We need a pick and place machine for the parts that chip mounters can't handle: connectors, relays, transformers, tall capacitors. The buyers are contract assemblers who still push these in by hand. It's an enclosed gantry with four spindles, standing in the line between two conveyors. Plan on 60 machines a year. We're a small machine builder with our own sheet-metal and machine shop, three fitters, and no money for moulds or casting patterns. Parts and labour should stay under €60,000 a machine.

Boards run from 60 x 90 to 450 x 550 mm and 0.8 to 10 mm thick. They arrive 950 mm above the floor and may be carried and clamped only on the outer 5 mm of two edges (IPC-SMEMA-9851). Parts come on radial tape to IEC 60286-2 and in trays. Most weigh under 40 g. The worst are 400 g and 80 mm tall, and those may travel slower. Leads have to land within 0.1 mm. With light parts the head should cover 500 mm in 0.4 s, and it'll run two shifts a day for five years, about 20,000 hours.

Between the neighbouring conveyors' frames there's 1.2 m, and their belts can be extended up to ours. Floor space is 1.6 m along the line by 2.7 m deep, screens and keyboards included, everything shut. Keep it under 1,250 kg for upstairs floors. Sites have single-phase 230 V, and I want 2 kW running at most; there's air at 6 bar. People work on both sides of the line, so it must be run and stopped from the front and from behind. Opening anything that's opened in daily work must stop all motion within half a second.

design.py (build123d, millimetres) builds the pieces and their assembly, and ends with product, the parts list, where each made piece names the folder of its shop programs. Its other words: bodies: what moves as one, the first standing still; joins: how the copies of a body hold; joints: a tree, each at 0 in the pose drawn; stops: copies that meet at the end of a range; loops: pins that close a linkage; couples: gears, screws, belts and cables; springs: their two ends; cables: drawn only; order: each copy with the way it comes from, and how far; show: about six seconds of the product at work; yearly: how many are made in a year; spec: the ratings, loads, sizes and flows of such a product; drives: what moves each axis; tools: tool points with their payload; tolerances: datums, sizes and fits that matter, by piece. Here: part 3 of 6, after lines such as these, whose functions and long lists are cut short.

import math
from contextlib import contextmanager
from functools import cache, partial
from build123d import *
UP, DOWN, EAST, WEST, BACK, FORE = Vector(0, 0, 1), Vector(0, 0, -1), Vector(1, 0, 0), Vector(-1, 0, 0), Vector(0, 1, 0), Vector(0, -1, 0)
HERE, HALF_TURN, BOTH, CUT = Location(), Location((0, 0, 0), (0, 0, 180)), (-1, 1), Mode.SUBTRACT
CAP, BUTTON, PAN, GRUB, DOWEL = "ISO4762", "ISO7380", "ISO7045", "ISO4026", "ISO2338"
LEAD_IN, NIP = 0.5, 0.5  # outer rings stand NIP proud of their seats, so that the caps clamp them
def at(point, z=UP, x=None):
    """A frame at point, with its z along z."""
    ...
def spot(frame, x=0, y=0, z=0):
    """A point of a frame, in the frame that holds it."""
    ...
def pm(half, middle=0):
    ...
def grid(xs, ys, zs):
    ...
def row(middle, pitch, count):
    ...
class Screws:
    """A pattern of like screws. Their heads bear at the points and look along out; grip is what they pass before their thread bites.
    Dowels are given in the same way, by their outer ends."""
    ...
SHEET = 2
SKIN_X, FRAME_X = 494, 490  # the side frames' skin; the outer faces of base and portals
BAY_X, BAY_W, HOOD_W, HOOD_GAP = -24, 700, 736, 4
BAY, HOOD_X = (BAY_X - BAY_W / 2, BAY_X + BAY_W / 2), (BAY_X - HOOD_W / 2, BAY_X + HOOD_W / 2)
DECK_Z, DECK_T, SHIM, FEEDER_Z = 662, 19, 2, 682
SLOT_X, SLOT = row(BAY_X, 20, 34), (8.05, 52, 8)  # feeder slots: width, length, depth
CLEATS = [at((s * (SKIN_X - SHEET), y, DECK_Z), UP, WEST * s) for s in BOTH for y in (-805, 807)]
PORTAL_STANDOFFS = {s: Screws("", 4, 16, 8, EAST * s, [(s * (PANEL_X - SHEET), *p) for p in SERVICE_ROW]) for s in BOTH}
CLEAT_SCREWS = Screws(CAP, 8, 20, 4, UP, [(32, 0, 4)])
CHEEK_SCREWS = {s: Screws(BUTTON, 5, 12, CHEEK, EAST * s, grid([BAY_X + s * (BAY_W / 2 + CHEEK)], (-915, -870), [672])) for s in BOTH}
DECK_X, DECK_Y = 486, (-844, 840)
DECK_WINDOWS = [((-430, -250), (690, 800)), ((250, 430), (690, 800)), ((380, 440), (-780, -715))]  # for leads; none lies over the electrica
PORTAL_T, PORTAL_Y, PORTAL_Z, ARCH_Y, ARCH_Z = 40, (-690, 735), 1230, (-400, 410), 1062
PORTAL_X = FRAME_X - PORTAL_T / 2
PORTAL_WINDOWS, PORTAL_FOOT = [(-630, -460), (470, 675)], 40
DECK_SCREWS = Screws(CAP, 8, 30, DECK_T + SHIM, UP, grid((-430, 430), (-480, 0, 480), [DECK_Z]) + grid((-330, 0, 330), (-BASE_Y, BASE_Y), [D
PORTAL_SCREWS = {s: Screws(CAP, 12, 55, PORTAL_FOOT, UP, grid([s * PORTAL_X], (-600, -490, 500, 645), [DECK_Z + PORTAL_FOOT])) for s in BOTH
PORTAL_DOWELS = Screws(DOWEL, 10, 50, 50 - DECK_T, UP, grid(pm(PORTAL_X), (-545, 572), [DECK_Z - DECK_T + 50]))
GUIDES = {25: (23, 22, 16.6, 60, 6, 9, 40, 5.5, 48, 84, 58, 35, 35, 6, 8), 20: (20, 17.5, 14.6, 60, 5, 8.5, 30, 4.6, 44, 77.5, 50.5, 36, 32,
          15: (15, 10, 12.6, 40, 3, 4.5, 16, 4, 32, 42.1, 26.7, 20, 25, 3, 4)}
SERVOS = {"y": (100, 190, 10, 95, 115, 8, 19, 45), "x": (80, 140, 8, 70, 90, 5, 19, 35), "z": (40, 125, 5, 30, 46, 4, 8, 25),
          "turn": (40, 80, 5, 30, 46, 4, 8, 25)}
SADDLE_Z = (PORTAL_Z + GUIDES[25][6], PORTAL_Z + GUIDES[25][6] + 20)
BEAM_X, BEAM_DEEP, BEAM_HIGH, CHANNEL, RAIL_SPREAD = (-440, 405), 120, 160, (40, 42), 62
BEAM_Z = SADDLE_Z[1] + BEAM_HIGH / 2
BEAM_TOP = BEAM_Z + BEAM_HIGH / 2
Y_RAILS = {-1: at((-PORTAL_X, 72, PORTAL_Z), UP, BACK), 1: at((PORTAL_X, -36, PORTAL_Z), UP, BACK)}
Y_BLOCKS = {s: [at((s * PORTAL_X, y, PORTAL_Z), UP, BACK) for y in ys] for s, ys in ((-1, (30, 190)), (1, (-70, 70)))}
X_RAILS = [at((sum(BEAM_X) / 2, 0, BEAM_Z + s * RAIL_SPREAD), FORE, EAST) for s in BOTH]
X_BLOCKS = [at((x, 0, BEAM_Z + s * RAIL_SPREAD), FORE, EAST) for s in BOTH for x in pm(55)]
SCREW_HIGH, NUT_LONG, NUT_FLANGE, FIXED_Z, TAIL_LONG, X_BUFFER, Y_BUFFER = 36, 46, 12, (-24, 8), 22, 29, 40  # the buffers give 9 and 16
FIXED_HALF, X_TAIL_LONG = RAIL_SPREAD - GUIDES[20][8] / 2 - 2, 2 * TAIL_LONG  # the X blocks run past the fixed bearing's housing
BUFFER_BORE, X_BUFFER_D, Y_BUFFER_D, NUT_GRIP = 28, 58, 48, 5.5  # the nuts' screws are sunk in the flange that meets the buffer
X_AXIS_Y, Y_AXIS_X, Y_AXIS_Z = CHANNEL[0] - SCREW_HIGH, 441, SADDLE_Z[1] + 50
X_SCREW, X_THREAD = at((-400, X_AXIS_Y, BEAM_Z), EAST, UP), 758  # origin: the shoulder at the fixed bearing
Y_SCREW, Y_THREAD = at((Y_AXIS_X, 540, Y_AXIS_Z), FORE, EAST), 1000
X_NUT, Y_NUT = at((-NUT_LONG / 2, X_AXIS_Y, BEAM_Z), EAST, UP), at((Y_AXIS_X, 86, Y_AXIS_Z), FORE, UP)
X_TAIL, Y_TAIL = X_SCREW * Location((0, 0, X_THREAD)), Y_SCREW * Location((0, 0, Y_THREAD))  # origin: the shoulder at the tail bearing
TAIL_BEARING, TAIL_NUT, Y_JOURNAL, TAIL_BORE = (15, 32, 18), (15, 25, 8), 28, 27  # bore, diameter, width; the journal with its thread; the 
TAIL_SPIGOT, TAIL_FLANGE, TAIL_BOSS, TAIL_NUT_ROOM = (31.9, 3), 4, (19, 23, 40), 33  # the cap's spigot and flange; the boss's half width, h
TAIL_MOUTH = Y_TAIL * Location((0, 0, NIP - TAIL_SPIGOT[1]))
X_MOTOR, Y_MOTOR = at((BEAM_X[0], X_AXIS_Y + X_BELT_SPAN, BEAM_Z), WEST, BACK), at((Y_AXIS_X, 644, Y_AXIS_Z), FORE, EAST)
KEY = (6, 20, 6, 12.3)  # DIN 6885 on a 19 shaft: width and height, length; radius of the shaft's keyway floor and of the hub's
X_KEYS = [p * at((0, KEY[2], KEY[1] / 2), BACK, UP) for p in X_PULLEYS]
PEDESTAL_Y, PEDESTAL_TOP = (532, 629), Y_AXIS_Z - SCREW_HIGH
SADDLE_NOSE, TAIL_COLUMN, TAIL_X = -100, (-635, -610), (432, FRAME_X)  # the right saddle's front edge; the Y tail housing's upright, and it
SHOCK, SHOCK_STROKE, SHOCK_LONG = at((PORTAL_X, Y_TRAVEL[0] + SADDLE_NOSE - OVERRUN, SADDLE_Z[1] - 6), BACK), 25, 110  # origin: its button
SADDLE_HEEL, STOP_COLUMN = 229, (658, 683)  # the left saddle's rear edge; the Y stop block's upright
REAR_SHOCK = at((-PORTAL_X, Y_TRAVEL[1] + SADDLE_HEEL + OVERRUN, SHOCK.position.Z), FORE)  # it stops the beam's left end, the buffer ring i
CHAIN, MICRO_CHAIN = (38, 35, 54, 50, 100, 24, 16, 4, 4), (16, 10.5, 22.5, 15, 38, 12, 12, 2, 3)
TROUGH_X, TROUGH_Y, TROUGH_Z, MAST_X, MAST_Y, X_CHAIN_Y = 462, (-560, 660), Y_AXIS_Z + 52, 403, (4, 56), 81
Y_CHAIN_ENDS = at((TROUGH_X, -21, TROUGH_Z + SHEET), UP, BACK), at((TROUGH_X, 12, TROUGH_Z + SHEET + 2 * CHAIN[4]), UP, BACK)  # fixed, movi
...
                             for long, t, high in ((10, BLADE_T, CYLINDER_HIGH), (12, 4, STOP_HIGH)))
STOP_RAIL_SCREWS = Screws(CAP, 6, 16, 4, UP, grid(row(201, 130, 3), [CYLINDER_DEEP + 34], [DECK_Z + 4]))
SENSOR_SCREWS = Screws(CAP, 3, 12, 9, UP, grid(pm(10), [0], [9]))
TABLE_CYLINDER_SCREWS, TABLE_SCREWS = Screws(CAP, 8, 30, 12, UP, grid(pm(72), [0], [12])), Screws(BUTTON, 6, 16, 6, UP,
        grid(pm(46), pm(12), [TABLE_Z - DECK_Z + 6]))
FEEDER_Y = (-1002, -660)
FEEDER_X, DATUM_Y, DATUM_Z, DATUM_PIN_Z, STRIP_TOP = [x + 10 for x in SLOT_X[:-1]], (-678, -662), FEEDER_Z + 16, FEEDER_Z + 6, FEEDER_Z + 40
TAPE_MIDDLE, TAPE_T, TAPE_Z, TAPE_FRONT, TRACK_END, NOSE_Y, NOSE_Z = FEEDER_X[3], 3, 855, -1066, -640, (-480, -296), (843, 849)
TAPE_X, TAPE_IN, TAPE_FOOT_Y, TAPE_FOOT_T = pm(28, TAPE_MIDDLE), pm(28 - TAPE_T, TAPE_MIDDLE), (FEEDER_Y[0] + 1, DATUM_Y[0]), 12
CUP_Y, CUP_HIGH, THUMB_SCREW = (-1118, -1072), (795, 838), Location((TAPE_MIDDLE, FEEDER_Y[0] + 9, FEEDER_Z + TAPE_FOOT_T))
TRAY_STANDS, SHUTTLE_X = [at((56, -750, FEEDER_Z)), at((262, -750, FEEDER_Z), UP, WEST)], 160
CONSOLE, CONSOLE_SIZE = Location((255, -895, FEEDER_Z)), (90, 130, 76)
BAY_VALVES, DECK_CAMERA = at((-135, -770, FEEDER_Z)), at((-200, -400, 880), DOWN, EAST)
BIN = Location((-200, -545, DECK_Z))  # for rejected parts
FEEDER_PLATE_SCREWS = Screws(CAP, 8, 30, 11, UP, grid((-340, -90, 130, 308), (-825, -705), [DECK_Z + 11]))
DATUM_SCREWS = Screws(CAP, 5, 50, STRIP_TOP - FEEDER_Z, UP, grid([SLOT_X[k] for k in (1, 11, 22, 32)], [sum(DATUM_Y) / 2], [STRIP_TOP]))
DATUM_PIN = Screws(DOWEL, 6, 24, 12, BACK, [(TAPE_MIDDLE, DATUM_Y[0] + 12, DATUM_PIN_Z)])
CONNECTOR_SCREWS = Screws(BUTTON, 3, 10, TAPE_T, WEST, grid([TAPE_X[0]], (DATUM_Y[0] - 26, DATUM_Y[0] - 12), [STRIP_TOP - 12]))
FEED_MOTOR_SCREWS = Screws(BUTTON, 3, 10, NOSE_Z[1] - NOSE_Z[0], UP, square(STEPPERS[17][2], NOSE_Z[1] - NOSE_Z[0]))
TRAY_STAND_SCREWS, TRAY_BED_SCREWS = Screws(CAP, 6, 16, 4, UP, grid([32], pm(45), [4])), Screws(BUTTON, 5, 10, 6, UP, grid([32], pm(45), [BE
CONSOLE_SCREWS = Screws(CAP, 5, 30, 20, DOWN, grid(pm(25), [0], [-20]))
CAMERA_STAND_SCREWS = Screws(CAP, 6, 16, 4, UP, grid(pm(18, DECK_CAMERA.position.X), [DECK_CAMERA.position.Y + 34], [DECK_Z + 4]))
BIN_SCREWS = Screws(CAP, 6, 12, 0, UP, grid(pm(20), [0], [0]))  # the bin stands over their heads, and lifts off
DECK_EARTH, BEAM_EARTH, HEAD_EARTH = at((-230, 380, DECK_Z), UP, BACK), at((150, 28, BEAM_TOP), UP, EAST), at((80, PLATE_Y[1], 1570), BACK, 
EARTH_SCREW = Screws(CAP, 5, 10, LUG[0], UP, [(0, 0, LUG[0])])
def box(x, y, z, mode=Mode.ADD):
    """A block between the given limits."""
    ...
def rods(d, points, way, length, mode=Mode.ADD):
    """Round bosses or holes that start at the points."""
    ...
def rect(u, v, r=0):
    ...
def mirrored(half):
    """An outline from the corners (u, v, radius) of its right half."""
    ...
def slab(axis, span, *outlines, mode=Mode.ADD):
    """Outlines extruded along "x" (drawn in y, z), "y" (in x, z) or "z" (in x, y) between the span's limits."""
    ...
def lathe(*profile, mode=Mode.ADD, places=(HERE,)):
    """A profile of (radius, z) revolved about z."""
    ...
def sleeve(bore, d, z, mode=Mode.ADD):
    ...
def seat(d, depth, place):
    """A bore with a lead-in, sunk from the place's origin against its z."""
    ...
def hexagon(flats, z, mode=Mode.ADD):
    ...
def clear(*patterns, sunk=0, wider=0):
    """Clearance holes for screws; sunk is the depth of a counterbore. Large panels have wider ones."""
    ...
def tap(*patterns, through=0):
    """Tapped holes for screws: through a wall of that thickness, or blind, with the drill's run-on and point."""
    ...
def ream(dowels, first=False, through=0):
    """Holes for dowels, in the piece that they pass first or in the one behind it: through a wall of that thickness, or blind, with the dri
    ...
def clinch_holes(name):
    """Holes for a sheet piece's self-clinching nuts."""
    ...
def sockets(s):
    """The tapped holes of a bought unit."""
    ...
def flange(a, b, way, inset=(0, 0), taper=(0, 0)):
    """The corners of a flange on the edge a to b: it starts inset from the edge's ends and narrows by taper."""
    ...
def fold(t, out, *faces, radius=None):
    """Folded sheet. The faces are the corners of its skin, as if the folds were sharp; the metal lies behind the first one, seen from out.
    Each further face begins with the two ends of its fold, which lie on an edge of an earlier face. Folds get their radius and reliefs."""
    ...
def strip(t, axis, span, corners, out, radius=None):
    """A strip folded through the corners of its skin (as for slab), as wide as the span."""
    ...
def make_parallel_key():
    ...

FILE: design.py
def make_deck():  # ground on both faces, it is the datum of portals and conveyor; shims take up what the weldment is out
    with BuildPart() as deck:
        slab("z", (DECK_Z - DECK_T, DECK_Z), rect(pm(DECK_X), DECK_Y, 10))
        slab("z", (DECK_Z - DECK_T, DECK_Z), *[rect(x, y, 20) for x, y in DECK_WINDOWS], mode=CUT)
        ream(PORTAL_DOWELS, through=DECK_T)
        clear(DECK_SCREWS)
        tap(*PORTAL_SCREWS.values(), CLEAT_SCREWS.on(*CLEATS), FEEDER_PLATE_SCREWS, STAND_SCREWS.on(*STANDS), WIDTH_BRACKET_SCREWS,
            TABLE_CYLINDER_SCREWS.on(TABLE), STOP_RAIL_SCREWS.on(SIDES[1]), CAMERA_STAND_SCREWS, BIN_SCREWS.on(BIN), VALVE_SCREWS.on(DECK_VALVES),
            EARTH_SCREW.on(DECK_EARTH), through=DECK_T)
    return deck.part


def portal(side):
    (y0, y1), (a0, a1), span = PORTAL_Y, ARCH_Y, pm(PORTAL_T / 2, side * PORTAL_X)
    with BuildPart() as plate:
        slab("x", span, [(y0, DECK_Z), (a0, DECK_Z), (a0, ARCH_Z, 50), (a1, ARCH_Z, 80), (a1, DECK_Z), (y1, DECK_Z), (y1, PORTAL_Z), (y0, PORTAL_Z)])
        slab("x", span, *[rect(y, (DECK_Z + PORTAL_FOOT, ARCH_Z - 60), 15) for y in PORTAL_WINDOWS], mode=CUT)
        ream(PORTAL_DOWELS, first=True, through=PORTAL_FOOT)
        clear(PORTAL_SCREWS[side])
        tap(PORTAL_STANDOFFS[side], Y_RAIL_SCREWS.on(Y_RAILS[side]), *([PEDESTAL_SCREWS, Y_TAIL_SCREWS] if side > 0 else [Y_STOP_SCREWS]))
        if side > 0:
            ream(Y_TAIL_DOWELS)
    return plate.part


def make_left_portal():
    return portal(-1)


def make_right_portal():
    return portal(1)


# ---------------------------------------------------------------- bought motion parts

def rail_section(size, play):
    wide, high, waist = GUIDES[size][:3]
    w, n = wide / 2 + play, waist / 2 + play
    half = [(w, 0), (w, 0.45 * high), (n, 0.58 * high), (n, 0.68 * high), (w, 0.8 * high), (w, high + play)]
    return half + [(-u, v) for u, v in half[::-1]]


def make_profile_rail(size, length):
    with BuildPart() as rail:
        slab("x", pm(length / 2), rail_section(size, 0))
        clear(rail_screws(size, length, 0), sunk=GUIDES[size][5])
    return rail.part


def make_rail_block(size):
    high, gap, wide, long, steel, along, across, d, deep = GUIDES[size][6:]
    with BuildPart() as block:
        box(pm(steel / 2), pm(wide / 2), (gap, high))
        box(pm(long / 2), pm(wide / 2 - 0.5), (gap, high - 1))  # end caps with wipers
        slab("x", pm(long / 2), rail_section(size, 0.05), mode=CUT)
        rods(d, grid(pm(along / 2), pm(across / 2), [high]), DOWN, deep, CUT)
    return block.part


def make_servo(axis):
    """The flange's face lies on z = 0, the shaft points up."""
    side, long, thick, pilot, circle, d, shaft, _ = SERVOS[axis]
    h, c = side / 2, circle / 2 / math.sqrt(2) - 0.95 * d
    with BuildPart() as motor:
        slab("z", (-thick, 0), rect(pm(h), pm(h), side / 16))
        slab("z", (-0.8 * long, -thick), [(h, -c), (h, c), (c, c), (c, h), (-c, h), (-c, c), (-h, c), (-h, -c), (-c, -c), (-c, -h), (c, -h), (c, -c)])
        rods(0.78 * side, [(0, 0, -0.8 * long)], DOWN, 0.2 * long)  # encoder
        rods(pilot - 0.03, [(0, 0, 0)], UP, 2.5)
        rods(shaft + 0.1, [(0, 0, 2.5)], DOWN, 0.7 * long, CUT)
        clear(motor_screws(axis, 0))
    return motor.part


def make_servo_shaft(axis):
    long, d, out = SERVOS[axis][1], *SERVOS[axis][6:]
    with BuildPart() as shaft:
        lathe((0, 2.6 - 0.7 * long), (d / 2, 2.6 - 0.7 * long), (d / 2, out - LEAD_IN), (d / 2 - LEAD_IN, out), (0, out))
        if axis == "x":
            add(make_parallel_key().moved(X_MOTOR.inverse() * X_KEYS[1]), mode=CUT)
    return shaft.part


def make_ball_screw(d, thread_length, journal, journal_length, end, end_length, tail, key=None):
    """Drawn at the major diameter; z = 0 is the shoulder at the fixed bearing."""
    far = [(7.5, thread_length), (7.5, thread_length + tail - LEAD_IN), (7, thread_length + tail), (0, thread_length + tail)] if tail else [(0, thread_length)]
    with BuildPart() as screw:
        lathe((0, -end_length), (end / 2 - LEAD_IN, -end_length), (end / 2, LEAD_IN - end_length), (end / 2, -journal_length), (journal / 2, -journal_length),
              (journal / 2, 0),
              (d / 2, 0), (d / 2, thread_length), *far)
        if key:
            add(make_parallel_key().moved(key), mode=CUT)
    return screw.part


def make_ball_nut():
    with BuildPart() as nut:
        rods(74, [(0, 0, 0)], DOWN, NUT_FLANGE)
        box(pm(37), pm(28), (-NUT_FLANGE, 0), Mode.INTERSECT)
        rods(46.97, [(0, 0, 0)], UP, NUT_LONG - 1)
        rods(25.1, [(0, 0, NUT_LONG)], DOWN, NUT_LONG + NUT_FLANGE, CUT)
        clear(NUT_SCREWS, sunk=NUT_FLANGE - NUT_GRIP)
    return nut.part


def make_bearing_ring(bore, d, wide, outer):
    """One ring of a ball bearing or of a matched pair; the balls are left to the outer one."""
    split = bore + 0.32 * (d - bore)
    with BuildPart() as race:
        if outer:
            lathe((split / 2 + 0.05, 0.3), (d / 2 - 0.16 * (d - bore), 0.3), (d / 2 - 0.16 * (d - bore), 0), (d / 2, 0), (d / 2, wide),
                  (d / 2 - 0.16 * (d - bore), wide), (d / 2 - 0.16 * (d - bore), wide - 0.3), (split / 2 + 0.05, wide - 0.3))
        else:
            sleeve(bore, split, (0, wide))
    return race.part


def make_lock_nut(bore, d, high):
    with BuildPart() as nut:
        lathe((bore / 2, 0), (bore / 2 + 0.28 * (d - bore), 0), (d / 2, 0.25 * high), (d / 2, high), (bore / 2, high))
        with PolarLocations(d / 2, 4):
            Box(3, 3, 2 * high, mode=CUT)
    return nut.part


def coupling_screws(bore, d, long):
    screw, length = (5, 16) if d > 30 else (3, 8)
    return Screws(CAP, screw, length, screw + 0.5, BACK, grid([(bore + d) / 4], [screw], (0.18 * long, 0.82 * long)))


def make_coupling(bore, d, long):
    screws = coupling_screws(bore, d, long)
    with BuildPart() as coupling:
        sleeve(bore, d, (0, long))
        sleeve(0.8 * d, d, (0.36 * long, 0.64 * long), CUT)  # the bellows between its slit hubs
        for z in (0, 0.6 * long):
            box((0, d), pm(0.5), (z, z + 0.4 * long), CUT)
        clear(screws, sunk=d)
        sockets(screws)
    return coupling.part


# Timing pulleys: tooth pitch, belt width, hub length, flange thickness, pitch line over the teeth, belt thickness over them, set screw
BELTS = {"5M": (5, 15, 9, 1.5, 0.57, 1.7, 4), "GT2": (2, 6, 7.5, 1, 0.25, 0.65, 3)}


def pulley_sizes(form, teeth):
    """Radius over the teeth, the hub's radius, the middle of the belt from the hub's end."""
    pitch, wide, hub, rim, line, *_ = BELTS[form]
    r = pitch * teeth / math.tau - line
    return r, min(max(r - 4, 8), 17), hub + rim + (wide + 1) / 2


def make_pulley(form, teeth, bore):
    pitch, wide, hub, rim, _, _, grub = BELTS[form]
    r, boss, middle = pulley_sizes(form, teeth)
    low, high = pm((wide + 1) / 2, middle)
    with BuildPart() as pulley:
        sleeve(bore, 2 * r, (low, high))
        with PolarLocations(r, teeth), Locations((0, 0, middle)):
            Box(0.75 * pitch, 0.55 * pitch, wide + 1, mode=CUT)
        sleeve(bore, 2 * r + 0.8 * pitch + 2, (hub, low))
        sleeve(bore, 2 * r + 0.8 * pitch + 2, (high, high + rim))
        sleeve(bore, 2 * boss, (0, hub))
        rods(grub, [(0, 0, hub / 2)], EAST, boss, CUT)
        if form == "5M":
            box(pm(KEY[0] / 2), (0, KEY[3]), (0, high + rim), CUT)
    return pulley.part


def make_belt(r0, r1, span, wide, thick):
    """A closed belt round two wheels, the first at the origin and the second along x."""
    with BuildPart() as belt:
        for grow, mode in ((thick, Mode.ADD), (0, CUT)):
            a, b, s = r0 + grow, r1 + grow, (r0 - r1) / span
            c = math.sqrt(1 - s * s)
            with BuildSketch():
                with BuildLine():
                    ThreePointArc((a * s, a * c), (-a, 0), (a * s, -a * c))
                    Line((a * s, -a * c), (span + b * s, -b * c))
                    ThreePointArc((span + b * s, -b * c), (span + b, 0), (span + b * s, b * c))
                    Line((span + b * s, b * c), (a * s, a * c))
                make_face()
            extrude(amount=wide / 2, both=True, mode=mode)
    return belt.part


def make_shock_absorber():
    with BuildPart() as shock:
        lathe((0, 0), (4, 0), (4, -SHOCK_STROKE), (12.5, -SHOCK_STROKE), (12.5, -SHOCK_STROKE - SHOCK_LONG), (0, -SHOCK_STROKE - SHOCK_LONG))
    return shock.part


def make_junction_box():
    long, wide, high = BOX_SIZE
    with BuildPart() as case:
        slab("z", (0, high), rect(pm(long / 2), pm(wide / 2), 5))
        slab("z", (12, high - 3), rect(pm(long / 2 - 3), pm(wide / 2 - 3), 3), mode=CUT)
        sockets(JUNCTION_SCREWS)
    return case.part


def make_chain_bracket(chain):
    """The chain leaves it at x = 0; the links between two brackets aren't drawn"""
    inner_w, inner_h, wide, high, _, frame, tongue, thick, _ = chain
    with BuildPart() as bracket:
        box((0, frame), pm(wide / 2), (0, high))
        box((0, frame), pm(inner_w / 2), pm(inner_h / 2, high / 2), CUT)
        box((frame, frame + tongue), pm(wide / 2), (0, thick))
        clear(chain_screws(chain, 0))
    return bracket.part


# ---------------------------------------------------------------- gantry

def make_left_saddle():
    with BuildPart() as saddle:
        slab("z", SADDLE_Z, [(-496, -2, 3), (-290, -2, 3), (-290, 125, 3), (-420, SADDLE_HEEL, 3), (-496, SADDLE_HEEL, 3)])
        clear(Y_BLOCK_SCREWS.on(*Y_BLOCKS[-1]), sunk=7)
        clear(BEAM_SCREWS)
        ream(BEAM_DOWELS, first=True, through=20)
        tap(X_BRACKET_SCREWS, through=20)
    return saddle.part


def make_right_saddle():
    with BuildPart() as saddle:
        slab("z", SADDLE_Z, [(255, -2, 3), (430, -2, 12), (430, SADDLE_NOSE, 3), (496, SADDLE_NOSE, 3), (496, 118, 3), (255, 118, 3)])
        clear(Y_BLOCK_SCREWS.on(*Y_BLOCKS[1]), sunk=7)
        clear(BEAM_SCREWS)
        ream(BEAM_DOWELS, first=True, through=20)
        tap(Y_NUT_HOUSING_SCREWS.on(Y_NUT), through=20)
    return saddle.part

def beam_section(land=0):
    """The extrusion's outline and hollows in y, z; land is the stock on the faces that are milled."""
    (deep, half), (low, high) = CHANNEL, pm(BEAM_HIGH / 2, BEAM_Z)
    outline = [(-land, low), (BEAM_DEEP, low), (BEAM_DEEP, high), (-land, high), (-land, BEAM_Z + half), (deep - land, BEAM_Z + half),
               (deep - land, BEAM_Z - half), (-land, BEAM_Z - half)]
    return outline, [rect((deep + 10, BEAM_DEEP - 8), (low + 12, high - 12)),
                     *[rect((14, deep + 2), sorted((BEAM_Z + s * (half + 8), BEAM_Z + s * (half + 28)))) for s in BOTH]]


def make_beam():
    outline, hollows = beam_section()
    with BuildPart() as beam:
        slab("x", BEAM_X, outline)
        slab("x", BEAM_X, *hollows, mode=CUT)
        tap(X_RAIL_SCREWS.on(*X_RAILS), through=14)
        tap(FIXED_SCREWS.on(X_SCREW), TAIL_SCREWS.on(X_TAIL), MAST_SCREWS, EARTH_SCREW.on(BEAM_EARTH), through=10)
        tap(BEAM_SCREWS, CHAIN_SCREWS.on(X_CHAIN_ENDS[0]), through=12)
        ream(BEAM_DOWELS, through=10)
        ream(FIXED_DOWEL.on(X_SCREW), through=10)
    return beam.part


def make_fixed_bearing_housing():
    mouth = FIXED_Z[0] + NIP
    with BuildPart() as housing:
        slab("z", (mouth, FIXED_Z[1]), mirrored([(FIXED_HALF, -SCREW_HIGH, 0), (FIXED_HALF, 24, 0), (24, 24, 9), (20, 28, 0)]))
        seat(42, -mouth, at((0, 0, mouth), DOWN))  # 7004 pair
        rods(36, [(0, 0, 0)], UP, FIXED_Z[1], CUT)
        clear(FIXED_SCREWS)
        tap(BEARING_CAP_SCREWS)
        ream(FIXED_DOWEL, first=True)
    return housing.part


def make_bearing_cap():
    with BuildPart() as cap:
        slab("z", (FIXED_Z[0] - 4, FIXED_Z[0]), rect(pm(25), pm(25), 6))
        rods(36, [(0, 0, FIXED_Z[0])], DOWN, 4, CUT)
        clear(BEARING_CAP_SCREWS)
    return cap.part


def make_x_tail_housing():
    with BuildPart() as housing:
        box(pm(33), (-SCREW_HIGH, 24), (0, X_TAIL_LONG))
        seat(32, TAIL_LONG, at((0, 0, 0), DOWN))  # 7002 pair, free to slide
        clear(TAIL_SCREWS)
    return housing.part


def nut_housing(x, y):
    box(x, y, (0, NUT_LONG))
    seat(47, NUT_LONG, at((0, 0, 0), DOWN))


def make_x_nut_housing():
    with BuildPart() as housing:
        nut_housing(pm(38), (-32, 34))
        tap(NUT_SCREWS, X_NUT_HOUSING_SCREWS)
    return housing.part


def make_y_nut_housing():
    with BuildPart() as housing:
        nut_housing((SADDLE_Z[1] - Y_AXIS_Z, 38), pm(34))
        clear(Y_NUT_HOUSING_SCREWS)
        tap(NUT_SCREWS)
    return housing.part


def make_x_motor_bracket():
    x, y, z = BEAM_X[0], X_MOTOR.position.Y, SADDLE_Z[1]
    with BuildPart() as bracket:
        slab("y", pm(50, y), [(x, z), (x, BEAM_Z + 46), (x - 10, BEAM_Z + 46), (x - 10, z + 12), (-490, z + 12), (-490, z)])
        rods(SERVOS["x"][3], [X_MOTOR.position], WEST, 10, CUT)
        slab("z", (z, z + 12), *[rect(pm(3.5, p.position.X), pm(6, p.position.Y), 3.4) for p in X_BRACKET_SCREWS.places], mode=CUT)  # slots to tighten the belt
        tap(X_MOTOR_SCREWS.on(X_MOTOR), through=10)
    return bracket.part


def make_y_pedestal():
    with BuildPart() as pedestal:
        box((400, FRAME_X), PEDESTAL_Y, (PORTAL_Z, PEDESTAL_TOP))
        clear(PEDESTAL_SCREWS, sunk=PEDESTAL_TOP - PORTAL_Z - PEDESTAL_SCREWS.grip)
        tap(FIXED_SCREWS.on(Y_SCREW), Y_PLATE_SCREWS)
        ream(FIXED_DOWEL.on(Y_SCREW))
        ream(Y_PLATE_DOWELS)
    return pedestal.part


def make_y_motor_plate():
    y = Y_MOTOR.position.Y
    with BuildPart() as plate:
        slab("y", (PEDESTAL_Y[1], y), rect(pm(50, Y_AXIS_X), (PORTAL_Z + 2, TROUGH_Z), 3))
        seat(SERVOS["y"][3], 3.5, at(Y_MOTOR.position, BACK))
        rods(50, [Y_MOTOR.position], FORE, y - PEDESTAL_Y[1], CUT)
        clear(Y_PLATE_SCREWS)
        tap(Y_MOTOR_SCREWS.on(Y_MOTOR), through=y - PEDESTAL_Y[1])
        tap(TROUGH_SCREWS)
        ream(Y_PLATE_DOWELS, first=True, through=y - PEDESTAL_Y[1])
    return plate.part


def make_y_tail_housing():
    (front, rear), (low, high), toe, foot = TAIL_COLUMN, pm(TAIL_BOSS[1], Y_AXIS_Z), PORTAL_Y[0], PORTAL_Z + Y_TAIL_SCREWS.grip
    mouth = TAIL_MOUTH.position.Y
    with BuildPart() as housing:  # its arm reaches back over the saddle, to keep the screw short; only the bearing's boss stands in toward the head
        slab("x", TAIL_X, [(toe, PORTAL_Z), (rear, PORTAL_Z), (rear, low, 11), (mouth, low), (mouth, TROUGH_Z), (front, TROUGH_Z, 12),
                           (front, foot, 11), (toe, foot)])
        box((Y_AXIS_X - TAIL_BOSS[0], TAIL_X[0]), (mouth - TAIL_BOSS[2], mouth), (low, high))
        seat(TAIL_BEARING[1], TAIL_SPIGOT[1] - NIP + TAIL_BEARING[2], at(TAIL_MOUTH.position, BACK))  # 7002 pair, against a shoulder
        rods(TAIL_BORE, [TAIL_MOUTH.position], FORE, TAIL_NUT_ROOM, CUT)
        clear(Y_TAIL_SCREWS)
        ream(Y_TAIL_DOWELS, first=True, through=Y_TAIL_DOWELS.grip)
        tap(TROUGH_SCREWS, TAIL_CAP_SCREWS.on(Y_TAIL))
        rods(25.5, [(SHOCK.position.X, rear, SHOCK.position.Z)], FORE, rear - front, CUT)
    return housing.part


def make_y_tail_cap():  # its spigot centres it in the seat and bears on the outer rings
    d, long = TAIL_SPIGOT
    with BuildPart() as cap:
        slab("z", (-long - TAIL_FLANGE, -long), rect(pm(TAIL_BOSS[0]), pm(TAIL_BOSS[1]), 4))
        rods(d, [(0, 0, 0)], DOWN, long)
        rods(TAIL_BORE, [(0, 0, 0)], DOWN, long + TAIL_FLANGE, CUT)
        clear(TAIL_CAP_SCREWS)
    return cap.part


def make_y_stop_block():
    (front, rear), toe, foot, top = STOP_COLUMN, PORTAL_Y[1], PORTAL_Z + Y_STOP_SCREWS.grip, REAR_SHOCK.position.Z + 22
    with BuildPart() as block:
        slab("x", pm(PORTAL_T / 2, -PORTAL_X), [(front, PORTAL_Z), (toe, PORTAL_Z), (toe, foot), (rear, foot, 11), (rear, top, 3), (front, top, 3)])
        clear(Y_STOP_SCREWS)
        rods(25.5, [(REAR_SHOCK.position.X, front, REAR_SHOCK.position.Z)], BACK, rear - front, CUT)
    return block.part


def make_cable_trough():
    x0, x1 = pm(CHAIN[2] / 2 + 2 * SHEET, TROUGH_X)
    with BuildPart() as trough:
        strip(SHEET, "y", TROUGH_Y, [(x0, TROUGH_Z + 25), (x0, TROUGH_Z), (x1, TROUGH_Z), (x1, TROUGH_Z + 25)], WEST)
        clear(TROUGH_SCREWS, wider=1)
        clinch_holes("Cable trough")
    return trough.part


def make_cable_mast():
    top = Y_CHAIN_ENDS[1].position.Z - 3
    with BuildPart() as mast:
        strip(3, "y", MAST_Y, [(MAST_X - 45, BEAM_TOP), (MAST_X, BEAM_TOP), (MAST_X, top), (TROUGH_X + CHAIN[2] / 2, top)], DOWN)
        clear(MAST_SCREWS)
        tap(CHAIN_SCREWS.on(Y_CHAIN_ENDS[1]), through=3)
    return mast.part


# ---------------------------------------------------------------- head: plate and Z units

def make_carriage_plate():  # it stays on the X blocks and the nut when the head is taken off
    thick = CARRIAGE_Y[1] - CARRIAGE_Y[0]
    with BuildPart() as plate:
        slab("y", CARRIAGE_Y, rect(pm(CARRIAGE_X), CARRIAGE_Z, 4))
        clear(X_BLOCK_SCREWS.on(*X_BLOCKS), sunk=thick - X_BLOCK_SCREWS.grip)
        clear(X_NUT_HOUSING_SCREWS.on(X_NUT), sunk=thick - X_NUT_HOUSING_SCREWS.grip)
        tap(CARRIAGE_SCREWS, through=thick)
        ream(CARRIAGE_DOWELS, through=thick)
    return plate.part


def make_head_plate():
    thick, step = PLATE_Y[1] - PLATE_Y[0], PLATE_Z[1] - COVER_Z[1]
    half = [(WAIST_X, PLATE_Z[0], 2), (WAIST_X, WAIST_Z, 10), (PLATE_X, WAIST_Z + PLATE_X - WAIST_X, 10), (PLATE_X, COVER_Z[1], 2), (70 + step, COVER_Z[1], 10),
            (70, PLATE_Z[1], 2)]
    with BuildPart() as plate:
        slab("y", PLATE_Y, mirrored(half))
        rods(LEAD_HOLE, [p.position for p in LEAD_HOLES], BACK, thick, CUT)
        clear(Z_HOUSING_SCREWS.on(*UNITS_ON_HEAD), sunk=thick - Z_HOUSING_SCREWS.grip)
        clear(CARRIAGE_SCREWS, HEAD_CAMERA_SCREWS.on(HEAD_CAMERA))
        ream(CARRIAGE_DOWELS, first=True, through=thick)
        tap(Z_RAIL_SCREWS.on(Z_RAIL).on(*UNITS_ON_HEAD), STOP_STRIP_SCREWS, VALVE_SCREWS.on(HEAD_VALVES), BOARD_STANDOFFS.on(HEAD_BOARD),
            EARTH_SCREW.on(HEAD_EARTH), through=thick)
        tap(HEAD_COVER_SCREWS, HEAD_ARM_SCREWS)
    return plate.part


def make_lead_bush():
    r, deep = LEAD_HOLE / 2, PLATE_Y[0] - PLATE_Y[1]
    with BuildPart() as bush:
        lathe((r - 1.5, deep - 2), (r, deep - 2), (r + 0.7, deep), (r, deep), (r, 0), (r + 3, 0), (r + 3, 2), (r - 1.5, 2))
    return bush.part


def make_z_slide():
    with BuildPart() as slide:
        slab("y", SLIDE_Y, mirrored([(UNIT_HALF, BODY_Z[0], 2), (UNIT_HALF, NUT_Z, 8), (SLIDE_WAIST, NUT_Z + 12, 8), (SLIDE_WAIST, SLIDE_TOP, 2)]))
        clear(Z_BLOCK_SCREWS.on(*Z_BLOCKS), sunk=3.5)
        clear(SPINDLE_HOUSING_SCREWS, sunk=4.5)
    return slide.part


def make_spindle_housing():
    (low, high), rear = BODY_Z, SLIDE_Y[0]
    with BuildPart() as housing:
        for front, top in ((POST_Y, low + SHELF_T), (SPINDLE_Y - 22, high), (Z_AXIS_Y - 20, NUT_Z)):  # motor's shelf, bearings' body, nut's boss
            slab("z", (low, top), mirrored([(UNIT_HALF, rear, 0), (UNIT_HALF, front, 4)]))
        seat(SPINDLE_SEAT, high - BEARINGS_Z[0], at((0, SPINDLE_Y, high)))  # one bore for both bearings
        rods(24.5, [(0, SPINDLE_Y, low)], UP, high - low, CUT)
        rods(15, [(0, Z_AXIS_Y, low)], UP, NUT_Z - low, CUT)
        rods(SERVOS["turn"][3] + 1, [TURN_MOTOR.position], DOWN, SHELF_T, CUT)  # room to tighten the belt
        tap(SMALL_MOTOR_SCREWS.on(TURN_MOTOR), through=SHELF_T)
        tap(SPINDLE_HOUSING_SCREWS, Z_NUT_SCREWS.on(Z_NUT), Z_CAP_SCREWS.on(SPINDLE_CAP), POST_SCREWS)
    return housing.part


def make_chain_post():
    with BuildPart() as post:
        slab("y", (POST_Y - POST_T, POST_Y), rect(pm(12), (BODY_Z[0] - 2, POST_TOP), 2))
        clear(POST_SCREWS)
        tap(MICRO_CHAIN_SCREWS.on(Z_CHAIN_ENDS[1]), through=POST_T)
    return post.part


def make_z_drive_housing():
    with BuildPart() as housing:
        box(pm(UNIT_HALF), (DRIVE_Y, 0), (DRIVE_Z[0] + NIP, DRIVE_Z[1]))
        seat(26, 16 - NIP, Z_SCREW * Location((0, 0, -NIP)))  # 7000 pair
        seat(SERVOS["z"][3], DRIVE_Z[1] - DRIVE_Z[0] - 19, at(Z_MOTOR.position))
        rods(22, [Z_SCREW.position], UP, 19, CUT)
        slab("y", (DRIVE_Y, Z_AXIS_Y), rect(pm(11), pm(13, DRIVE_Z[0] + 40), 5), mode=CUT)  # for the coupling's key
        tap(Z_HOUSING_SCREWS, Z_CAP_SCREWS.on(Z_SCREW), SMALL_MOTOR_SCREWS.on(Z_MOTOR), MICRO_CHAIN_SCREWS.on(Z_CHAIN_ENDS[0]))
    return housing.part


def make_z_bearing_cap():  # the spindles have it too
    with BuildPart() as cap:
        slab("z", (0, 3), rect(pm(18.5), pm(18.5), 4))
        rods(23.5, [(0, 0, 0)], UP, 3, CUT)
        clear(Z_CAP_SCREWS)
    return cap.part


def make_z_ball_nut():
    with BuildPart() as nut:
        rods(40, [(0, 0, 0)], UP, 10)
        box(pm(20), pm(15), (0, 10), Mode.INTERSECT)
        rods(24, [(0, 0, 0)], UP, 40)
        rods(12.1, [(0, 0, 0)], UP, 40, CUT)
        clear(Z_NUT_SCREWS)
    return nut.part


def make_z_stop_strip():
    with BuildPart() as stop:
        box(pm(WAIST_X - 2), (PLATE_Y[0] - 8, PLATE_Y[0]), (PLATE_Z[0], PLATE_Z[0] + 14))
        clear(STOP_STRIP_SCREWS)
    return stop.part


def make_head_cover():  # its sides fall toward the front, to pass under the hood's gas springs
    x, rear, (low, high) = PLATE_X + SHEET, PLATE_Y[1] + 2, COVER_Z
    with BuildPart() as cover:
        fold(SHEET, FORE, [(u, COVER_Y, z) for u, z, _ in rect(pm(x), (low, COVER_BROW))],
             *[[(u, COVER_Y, low), (u, COVER_Y, COVER_BROW), (u, COVER_Y + 20, COVER_BROW), (u, PLATE_Y[0], high), (u, rear, high), (u, rear, low)] for u in pm(x)])
        slab("y", pm(SHEET, COVER_Y), *[rect(pm(40, u), pm(2.5, z)) for u in (-50, 50) for z in row(1570, 12, 8)], mode=CUT)
        clear(HEAD_COVER_SCREWS)
    return cover.part


def make_head_arm():
    front, rear = PLATE_Y[0] - 2, X_CHAIN_Y + CHAIN[2] / 2
    with BuildPart() as arm:
        slab("z", (PLATE_Z[1], PLATE_Z[1] + 3), [(-68, front, 4), (68, front, 4), (46, rear, 4), (-4, rear, 4), (-58, 20, 4)])
        clear(HEAD_ARM_SCREWS, JUNCTION_SCREWS.on(HEAD_BOX))
        tap(CHAIN_SCREWS.on(X_CHAIN_ENDS[1]), through=3)
    return arm.part


def make_camera():
    """Its back lies on y = 0 and it looks down."""
    with BuildPart() as camera:
        slab("z", (0, 80), rect(pm(22), (0, 58), 4))
        lathe((0, 0), (16, 0), (16, -28), (28, -28), (28, -45), (24, -45), (13, -34), (0, -34), places=[Location((0, 29, 0))])  # lens and ring light
        sockets(DECK_CAMERA_SCREWS)
    return camera.part


def make_valve_manifold():
    with BuildPart() as manifold:
        box(pm(68), pm(22), (0, 10))
        for x in row(0, 26, 4):
            box(pm(10, x), pm(22), (10, 42))
            rods(9, grid([x], pm(10), [42]), UP, 6)
        clear(VALVE_SCREWS)
    return manifold.part


def make_interface_board():
    with BuildPart() as board:
        slab("z", (0, PCB), rect(pm(BOARD_SIZE[0] / 2), pm(BOARD_SIZE[1] / 2)))
        rods(3.2, [p.position for p in BOARD_STANDOFFS.places], UP, PCB, CUT)
    return board.part


# ---------------------------------------------------------------- spindles and tools

def make_spindle():
    (low, high), nose, r = SPINDLE_Z, NOSE / 2 - 0.015, NOSE / 2
    with BuildPart() as spindle:
        lathe((2.5, low), (nose - LEAD_IN, low), (nose, low + LEAD_IN), (nose, COLLAR_Z), (8, COLLAR_Z), (8, BEARINGS_Z[0]), (r, BEARINGS_Z[0]), (r, high - 0.8),
              (r - 0.8, high),
              (3, high), (3, high - 10), (2.5, high - 10))  # M12 x 1 for the lock nut, M6 for the rotary union
        for z in FLATS_Z:
            box(pm(r), (-r, FLAT_DEEP - r), pm(FLAT_WIDE / 2, z), CUT)
    return spindle.part


def make_outer_spacer():  # ground to one length together with the inner one, so that the bearings keep their preload
    with BuildPart() as spacer:
        sleeve(24, OUTER_SPACER, SPACER_Z)
    return spacer.part


def make_bearing_spacer():
    with BuildPart() as spacer:
        sleeve(NOSE + 0.1, 16, SPACER_Z)
    return spacer.part


def make_union_stem():
    z = SPINDLE_Z[1]
    with BuildPart() as stem:
        lathe((1.5, z - 7), (3, z - 7), (3, z), (4, z), (4, z + 16), (1.5, z + 16))
        hexagon(10, (z, z + 5))
        rods(3, [(0, 0, z)], UP, 5, CUT)
    return stem.part


def make_union_body():
    z = SPINDLE_Z[1] + 5.1
    with BuildPart() as body:
        lathe((4.05, z), (8, z), (8, z + 18), (5, z + 18), (5, z + 27), (2, z + 27), (2, z + 11), (4.05, z + 11))
    return body.part


def make_o_ring():
    with BuildPart() as seal:
        Torus(4.25, 0.75)
    return seal.part


def tool_shank(*foot):
    """A tool's collar and hexagonal shank over the foot's profile, with the socket for the spindle."""
    (low, high), collar = TOOL_COLLAR_Z, TOOL_COLLAR_D / 2
    hexagon(SHANK_FLATS, (high, TOOL_TOP))
    lathe(*foot, (collar, low), (collar, high), (2.25, high))
    rods(4.5, [(0, 0, high)], UP, TOOL_TOP - high, CUT)
    seat(NOSE, TOOL_TOP - SPINDLE_Z[0], at((0, 0, TOOL_TOP)))  # the spindle's end stops on its floor
    rods(SEAL_D, [(0, 0, SPINDLE_Z[0])], DOWN, SEAL_DEEP, CUT)
    rods(4, [(0, 0, GRUB_Z)], FORE, 20, CUT)


def notch_outline():
    wide, _, top = NOTCH
    return rect(pm(wide / 2), (NECK_Z[0] + 1, top), 3)


def make_gripper_adapter():
    z, r = GRIPPER_Z[1], TOOL_COLLAR_D / 2
    with BuildPart() as adapter:
        tool_shank((2.25, z), (r, z), (r, NECK_Z[0]), (NECK_D / 2, NECK_Z[0]), (NECK_D / 2, NECK_Z[1]))
        rods(SEAL_D, [(0, 0, z)], UP, SEAL_DEEP, CUT)
        slab("y", (-r, -NOTCH[1]), notch_outline(), mode=CUT)
        tap(GRIPPER_SCREWS, through=NECK_Z[0] - z)
    return adapter.part


def make_gripper_body():
    low, high = GRIPPER_Z
    with BuildPart() as body:
        slab("z", GRIPPER_Z, rect(pm(19), pm(16), 1))
        box(pm(18.05), pm(6.05), (low, JAW_Z[1] + 0.05), CUT)  # the jaws' guide
        rods(4.5, [(0, 0, high)], DOWN, 5, CUT)
        rods(2.1, [(0, 0, JAW_Z[1])], UP, 2.05, CUT)
        for s in BOTH:
            rods(3, grid(pm(11), [16 * s], [low + 3.5]), FORE * s, 4, CUT)
        clear(GRIPPER_SCREWS)
    return body.part


def make_gripper_throttle():
    z = sum(GRIPPER_Z) / 2 + 1
    with BuildPart() as throttle:
        rods(5, [(19, -6, z)], EAST, 8)
        rods(7, [(23, -12, z)], BACK, 12)
    return throttle.part


def make_gripper_pinion():  # at its pitch circle
    with BuildPart() as pinion:
        lathe((0, GRIPPER_Z[0]), (PINION_R, GRIPPER_Z[0]), (PINION_R, JAW_Z[1]), (1, JAW_Z[1]), (1, JAW_Z[1] + 2), (0, JAW_Z[1] + 2))
    return pinion.part


def make_gripper_jaw():
    with BuildPart() as jaw:
        box(pm(6, JAW_X), pm(8), (JAW_Z[0], GRIPPER_Z[0] - 0.05))
        box((JAW_X - 0.5, JAW_X + 6), pm(6), JAW_Z)
        box((-3, JAW_X), (PINION_R + 0.05, 6), (GRIPPER_Z[0], JAW_Z[1]))  # rack
        sockets(FINGER_SCREWS)
    return jaw.part


def make_finger():
    z, t = JAW_Z[0], FINGER_SCREWS.grip
    with BuildPart() as finger:
        slab("y", pm(8), [(JAW_X - 6, z), (JAW_X - 6, TIP_Z), (JAW_X - 3, TIP_Z), (JAW_X - 3, z - t, 1), (JAW_X + 6, z - t), (JAW_X + 6, z)])
        clear(FINGER_SCREWS)
    return finger.part


def pin_slot():  # the spring seats the cross pin in its round end
    with BuildSketch(mode=Mode.PRIVATE) as slot, Locations((0, CROSS_PIN_Z + PICKUP_TRAVEL / 2)):
        SlotCenterToCenter(PICKUP_TRAVEL, CROSS_PIN[0] + PLAY, rotation=90)
    return slot.face()


def make_pickup_holder():
    low = TOOL_COLLAR_Z[0]
    with BuildPart() as holder:
        tool_shank((2.25, low))
        seat(STEM_D, PLUNGER_TOP + PICKUP_TRAVEL - low, at((0, 0, low), DOWN))
        extrude(Plane.XZ * pin_slot(), amount=TOOL_COLLAR_D, both=True, mode=CUT)
    return holder.part


def make_pickup_plunger():
    (low, middle, high), spigot, r, floor = DISC_Z, TOOL_COLLAR_Z[0] - PICKUP_TRAVEL - 1, (STEM_D - PLAY) / 2, CROSS_PIN_Z - 6
    with BuildPart() as plunger:
        lathe((2.5, CUP_Z), (7, CUP_Z), (7, low), (20, low), (20, middle), (19, middle), (19, high), (10, high), (10, spigot), (r, spigot),
              (r, PLUNGER_TOP - LEAD_IN), (r - LEAD_IN, PLUNGER_TOP), (STEM_BORE / 2, PLUNGER_TOP), (STEM_BORE / 2, floor), (2.1, floor), (2.1, CUP_Z + 8),
              (2.5, CUP_Z + 8))
        rods(CROSS_PIN_HOLE, [(0, -STEM_D, CROSS_PIN_Z)], BACK, 2 * STEM_D, CUT)  # the air passes on both sides of the pin
    return plunger.part


def make_pickup_spring():
    with BuildPart() as spring:
        sleeve(21, 24, (0, TOOL_COLLAR_Z[0] - DISC_Z[2]))
    return spring.part


def make_suction_cup():
    with BuildPart() as cup:
        lathe((1, CUP_Z + 5), (2.5, CUP_Z + 5), (2.5, CUP_Z), (7, CUP_Z), (7, CUP_Z - 6), (10, TIP_Z + 0.6), (10, TIP_Z), (9, TIP_Z), (4, TIP_Z + 3),
              (1, TIP_Z + 3))
    return cup.part


# ---------------------------------------------------------------- conveyor

def make_stepper(size):
    side, long, pitch, pilot, shaft, _ = STEPPERS[size]
    h, c = side / 2, pitch / 2 - 4.8 if size == 23 else side / 2 - 4.5
    corner = [(h, c), (c, c), (c, h)] if size == 23 else [(h, c), (c, h)]
    with BuildPart() as motor:
        slab("z", (-5, 0), rect(pm(h), pm(h), 4))
        slab("z", (-long, -5), [p for k in range(4) for p in [((u, v), (-v, u), (-u, -v), (v, -u))[k] for u, v in corner]])
        rods(pilot, [(0, 0, 0)], UP, 1.6)
        rods(shaft + 0.1, [(0, 0, 1.6)], DOWN, long + 1.6, CUT)
        if size == 23:
            clear(STEPPER_SCREWS)
        else:
            sockets(FEED_MOTOR_SCREWS)
    return motor.part


def make_stepper_shaft(size):
    _, long, _, _, d, out = STEPPERS[size]
    with BuildPart() as shaft:
        rods(d, [(0, 0, 3 - long)], UP, long + out - 3)
    return shaft.part


def make_conveyor_rail(entry=ENTRY):
    low, lobe, end = CYLINDER_Z, SHAFT_X - 27, TIE_X - 8
    half = [(35, low, 5), (35, RAIL_BOTTOM, 10), (lobe, RAIL_BOTTOM, 10), (lobe, low, 5), (end, low, 5), (end, RAIL_BOTTOM - 2, 2),
            (RAIL_HALF, RAIL_BOTTOM - 2, 2), (RAIL_HALF, LIP_Z, 2)]
    with BuildPart() as rail:
        slab("y", (0, RAIL_T), mirrored(half))
        if entry:  # on both faces, as the same piece is the front and the rear rail
            slab("z", (low, LIP_Z), *[[(s * (RAIL_HALF - entry[0]), y), (s * RAIL_HALF, y), (s * RAIL_HALF, abs(y - entry[1]))] for s in BOTH for y in (0, RAIL_T)],
                 mode=CUT)
        rods(STEPPERS[23][3] + 0.3, [(-WHEEL_X, 0, WHEEL_Z)], BACK, RAIL_T, CUT)
        rods(28.3, [p.position for p in BUSHES], BACK, RAIL_T, CUT)
        rods(18.3, [p.position for p in WIDTH_NUTS], BACK, RAIL_T, CUT)
        rods(6, [(WHEEL_X, 0, WHEEL_Z)], BACK, RAIL_T, CUT)
        clear(BED_SCREWS)
        tap(STEPPER_SCREWS.on(at((-WHEEL_X, 0, WHEEL_Z), BACK)), BUSH_SCREWS.on(*BUSHES), WIDTH_NUT_SCREWS.on(*WIDTH_NUTS), CYLINDER_SCREWS.on(CLAMP_AT),
            through=RAIL_T)
        tap(LIP_SCREWS)
    return rail.part


def make_top_lip():
    with BuildPart() as lip:
        slab("z", (LIP_Z, LIP_Z + LIP_T), rect(pm(RAIL_HALF), (-EDGE_ZONE, RAIL_T + 1), 2))
        slab("z", (LIP_Z, LIP_Z + LIP_T), *[rect(pm(3, p.position.X), (-2 * EDGE_ZONE, 0), 1) for p in SENSORS_ON_LIP], mode=CUT)  # the sensors look through
        clear(LIP_SCREWS)
        tap(SENSOR_SCREWS.on(*SENSORS_ON_LIP), through=LIP_T)
    return lip.part

def make_belt_bed():
    with BuildPart() as bed:
        box(pm(WHEEL_X - 30), (-FLAT_BELT[0], 0), (BELT_Z - 26, BELT_Z - FLAT_BELT[1]))
        tap(BED_SCREWS, through=FLAT_BELT[0])
    return bed.part


def belt_wheel(bore, long):
    rim, edge = FLAT_BELT[0] + BELT_GAP, EDGE_ZONE - BELT_GAP - 0.1
    lathe((bore / 2, 0), (WHEEL_R, 0), (WHEEL_R, rim), (WHEEL_R + 0.8, rim), (WHEEL_R + 0.8, edge), (WHEEL_HUB / 2, edge), (WHEEL_HUB / 2, long), (bore / 2, long))


def make_belt_pulley():
    with BuildPart() as pulley:
        belt_wheel(STEPPERS[23][4], PULLEY_LONG)
        rods(4, [(0, 0, PULLEY_GRUB)], EAST, WHEEL_HUB, CUT)
    return pulley.part


def make_belt_idler():
    with BuildPart() as idler:
        belt_wheel(8.1, IDLER_LONG)
    return idler.part


def make_twin_rod_cylinder(high):
    """Its back lies on y = 0; high is the top of its plate, drawn in."""
    top = high - ROD_PLATE
    with BuildPart() as body:
        box(pm(29), (-CYLINDER_DEEP, 0), (0, top))
        rods(8.1, grid(pm(15), [-12], [top]), DOWN, top - 10, CUT)
        clear(CYLINDER_SCREWS, sunk=6)
    return body.part


def make_twin_rod_plate(high, screws):
    low = high - ROD_PLATE
    with BuildPart() as plate:
        box(pm(28), (-23, -1), (low, high))
        rods(8, grid(pm(15), [-12], [low]), DOWN, low - 25)
        sockets(screws)
    return plate.part


def make_clamp_blade():
    y = BLADE_T - EDGE_ZONE
    foot = [Vector(u, v, CYLINDER_TOP) for u, v, _ in mirrored([(BLADE_HALF, y, 0), (BLADE_HALF, -14, 0), (30, -14, 0), (30, -CYLINDER_DEEP, 0)])]
    with BuildPart() as blade:
        fold(BLADE_T, DOWN, foot, flange(foot[-1], foot[0], UP * (BELT_Z - 1 - CYLINDER_TOP)))
        slab("y", (-EDGE_ZONE, y), *[rect(pm(4, p.position.X), pm(LIFT / 2 + 4, p.position.Z - LIFT / 2), 2) for p in BED_SCREWS.places], mode=CUT)
        clear(BLADE_SCREWS.on(CLAMP_AT))
    return blade.part


def make_board_stop():  # drawn on its cylinder; it reaches under rail and blade
    foot = [Vector(x, y, STOP_HIGH) for x, y in [(FINGER_X, FINGER_Y[0]), (FINGER_X, FINGER_Y[1]), (FINGER_X + 18, FINGER_Y[1]), (FINGER_X + 18, -26),
                                                 (-22, -26), (-22, -8), (22, -8), (22, -26), (6, FINGER_Y[0])]]
    with BuildPart() as stop:
        fold(STOP_SCREWS.grip, DOWN, foot, flange(foot[0], foot[1], UP * (BELT_Z - UNDER_BOARD - spot(STOP_AT, z=STOP_HIGH).Z)))
        clear(STOP_SCREWS)
    return stop.part


def make_stop_rail():
    first, end, y = STOP_SEATS[0].position, STOP_SEATS[-1].position, CYLINDER_DEEP
    with BuildPart() as rail:
        strip(4, "x", (first.X - 26, end.X + 26), [(y + 48, DECK_Z), (y, DECK_Z), (y, first.Z + 66)], DOWN)
        clear(STOP_RAIL_SCREWS)
        tap(CYLINDER_SCREWS.on(*STOP_SEATS), through=4)
    return rail.part


def stand(side):
    with BuildPart() as plate:
        strip(STAND_T, "x", (side * 368, side * 486), [(58, DECK_Z), (0, DECK_Z), (0, RAIL_BOTTOM - 4)], DOWN, radius=8)
        rods(14, [(side * WIDTH_X, 0, WIDTH_Z)], BACK, STAND_T, CUT)
        clear(STAND_SCREWS, TIE_SCREWS, SHAFT_SCREWS, REAR_RAIL_SCREWS)
        tap(WIDTH_BEARING_SCREWS.on(*WIDTH_BEARINGS), through=STAND_T)
    return plate.part


def make_left_hand_stand():
    return stand(-1)


def make_right_hand_stand():
    return stand(1)


def make_tie_bar():  # drawn at the left
    with BuildPart() as bar:
        box(pm(6, -TIE_X), STAND_Y, TIE_Z)
        tap(TIE_SCREWS.on(*STANDS), SENSOR_SCREWS.on(HOME_SENSOR))
    return bar.part


def make_guide_shaft():  # drawn at the left
    with BuildPart() as shaft:
        rods(16, [(-SHAFT_X, STAND_Y[0], SHAFT_Z)], BACK, STAND_Y[1] - STAND_Y[0])
        tap(SHAFT_SCREWS.on(*STANDS))
    return shaft.part


def make_stop_collar():
    with BuildPart() as collar:
        sleeve(16, 28, (0, 12))
        rods(6, [(0, 0, 6)], EAST, 14, CUT)
    return collar.part


def make_ball_bush():
    with BuildPart() as bush:
        lathe((8.03, 6), (24, 6), (24, 0), (14, 0), (14, -31), (8.03, -31))
        clear(BUSH_SCREWS)
    return bush.part


def make_lead_screw():
    long = STAND_Y[1] - STAND_Y[0] + 2 * STAND_T
    with BuildPart() as screw:
        lathe((0, 50), (4, 50), (4, 0), (6, 0), (6, -long), (4, -long), (4, -long - 15), (0, -long - 15))
    return screw.part


def make_lead_nut():
    with BuildPart() as nut:
        lathe((6.1, 4), (16, 4), (16, 0), (9, 0), (9, -20), (6.1, -20))
        clear(WIDTH_NUT_SCREWS)
    return nut.part


def make_flange_bearing_housing():
    with BuildPart() as housing:
        slab("z", (0, 4), rect(pm(24), pm(7), 6))
        rods(27, [(0, 0, 0)], UP, 11)
        rods(14.1, [(0, 0, 0)], UP, 11, CUT)
        clear(WIDTH_BEARING_SCREWS)
    return housing.part


def make_width_motor_bracket():
    y = WIDTH_MOTOR.position.Y - 4
    with BuildPart() as bracket:
        strip(4, "x", pm(32, WIDTH_X), [(y + 46, DECK_Z), (y, DECK_Z), (y, WIDTH_Z + 32)], DOWN)
        rods(STEPPERS[23][3] + 0.3, [WIDTH_MOTOR.position], FORE, 4, CUT)
        clear(WIDTH_BRACKET_SCREWS)
        tap(WIDTH_MOTOR_SCREWS.on(WIDTH_MOTOR), through=4)
    return bracket.part


def make_optical_sensor(window_z=0):
    """The board sensors look down through their seat; the home switch looks up at the front rail."""
    with BuildPart() as sensor:
        slab("z", (0, 9), rect(pm(15.5), pm(5.5), 1))
        rods(4, [(0, -3, window_z)], UP, 1, CUT)
        clear(SENSOR_SCREWS)
    return sensor.part


def make_table_cylinder():
    with BuildPart() as body:
        box(pm(82), pm(24), (0, 12))
        box(pm(60), pm(24), (12, 89))
        rods(20.1, grid((-38, 0, 38), [0], [89]), DOWN, 80, CUT)
        clear(TABLE_CYLINDER_SCREWS)
    return body.part


def make_table_cylinder_plate():
    with BuildPart() as plate:
        box(pm(58), pm(22), (89, TABLE_Z - DECK_Z))
        rods(20, grid((-38, 0, 38), [0], [89]), DOWN, 75)
        sockets(TABLE_SCREWS)
    return plate.part


def make_support_table():
    with BuildPart() as table:
        slab("z", (TABLE_Z, TABLE_Z + 6), rect(pm(290), (-230, 222), 10))
        clear(TABLE_SCREWS.on(TABLE))
    return table.part


def make_support_pin():  # its tip is screwed in or out to suit the board's thickness, and locked by the nut; drawn as one
    high = LIP_Z - PCB - TABLE_LIFT - TABLE_Z - 6
    with BuildPart() as pin:
        lathe((0, 0), (14, 0), (14, 14), (5, 24), (5, high - 50), (3, high - 50), (3, high - 14), (1.5, high - 8), (1.5, high), (0, high))
        hexagon(11, (high - 50, high - 45))
    return pin.part


def make_work_board():
    with BuildPart() as board:
        box(WORK_X, (EDGES[-1] + 0.2, EDGES[1] - 0.2), (BELT_Z, BELT_Z + PCB))
    return board.part


# ---------------------------------------------------------------- feeder plate and tape feeder

def make_feeder_plate():
    wide, long, deep = SLOT
    with BuildPart() as plate:
        box(BAY, FEEDER_Y, (DECK_Z, FEEDER_Z))
        with BuildSketch(Plane.XY.offset(FEEDER_Z)), Locations(*[(x, FEEDER_Y[0]) for x in SLOT_X]):
            SlotOverall(2 * long, wide, rotation=90)
        extrude(amount=-deep, mode=CUT)
        rods(5, grid(FEEDER_X, [THUMB_SCREW.position.Y], [FEEDER_Z]), DOWN, FEEDER_Z - DECK_Z, CUT)  # M5, for the feeders' thumb screws
        clear(FEEDER_PLATE_SCREWS, sunk=9)
        clear(CONSOLE_SCREWS.on(CONSOLE))
        tap(TRAY_STAND_SCREWS.on(*TRAY_STANDS), VALVE_SCREWS.on(BAY_VALVES), DATUM_SCREWS, through=FEEDER_Z - DECK_Z)
        tap(*CHEEK_SCREWS.values())
    return plate.part


def make_datum_bar():  # a feeder stops against it, with one pin in a hole here and one in a slot of the plate
    with BuildPart() as bar:
        box(BAY, DATUM_Y, (FEEDER_Z, DATUM_Z))
        rods(DATUM_PIN.d + PLAY, grid(FEEDER_X, [DATUM_Y[0]], [DATUM_PIN_Z]), BACK, DATUM_Y[1] - DATUM_Y[0], CUT)
        clear(DATUM_SCREWS)
    return bar.part


def make_socket_strip():
    with BuildPart() as sockets_:
        box(pm(BAY_W / 2 - 10, BAY_X), DATUM_Y, (DATUM_Z, STRIP_TOP))
        slab("y", (DATUM_Y[0], DATUM_Y[0] + 7), *[rect(pm(5.5, x), pm(8, STRIP_TOP - 12)) for x in FEEDER_X], mode=CUT)
        clear(DATUM_SCREWS)
    return sockets_.part


def make_feeder_connector():
    y = DATUM_Y[0] - 0.5
    with BuildPart() as connector:
        box(TAPE_IN, (y - 33, y), (DATUM_Z, STRIP_TOP))
        box(pm(5, TAPE_MIDDLE), (y, y + 6.5), pm(7.5, STRIP_TOP - 12))
        sockets(CONNECTOR_SCREWS)
    return connector.part


def make_thumb_screw():
    with BuildPart() as screw:
        lathe((0, -20), (1.9, -20), (2.5, -19.4), (2.5, 0), (5, 0), (5, 7.5), (10, 7.5), (10, 11.5), (0, 11.5))
    return screw.part
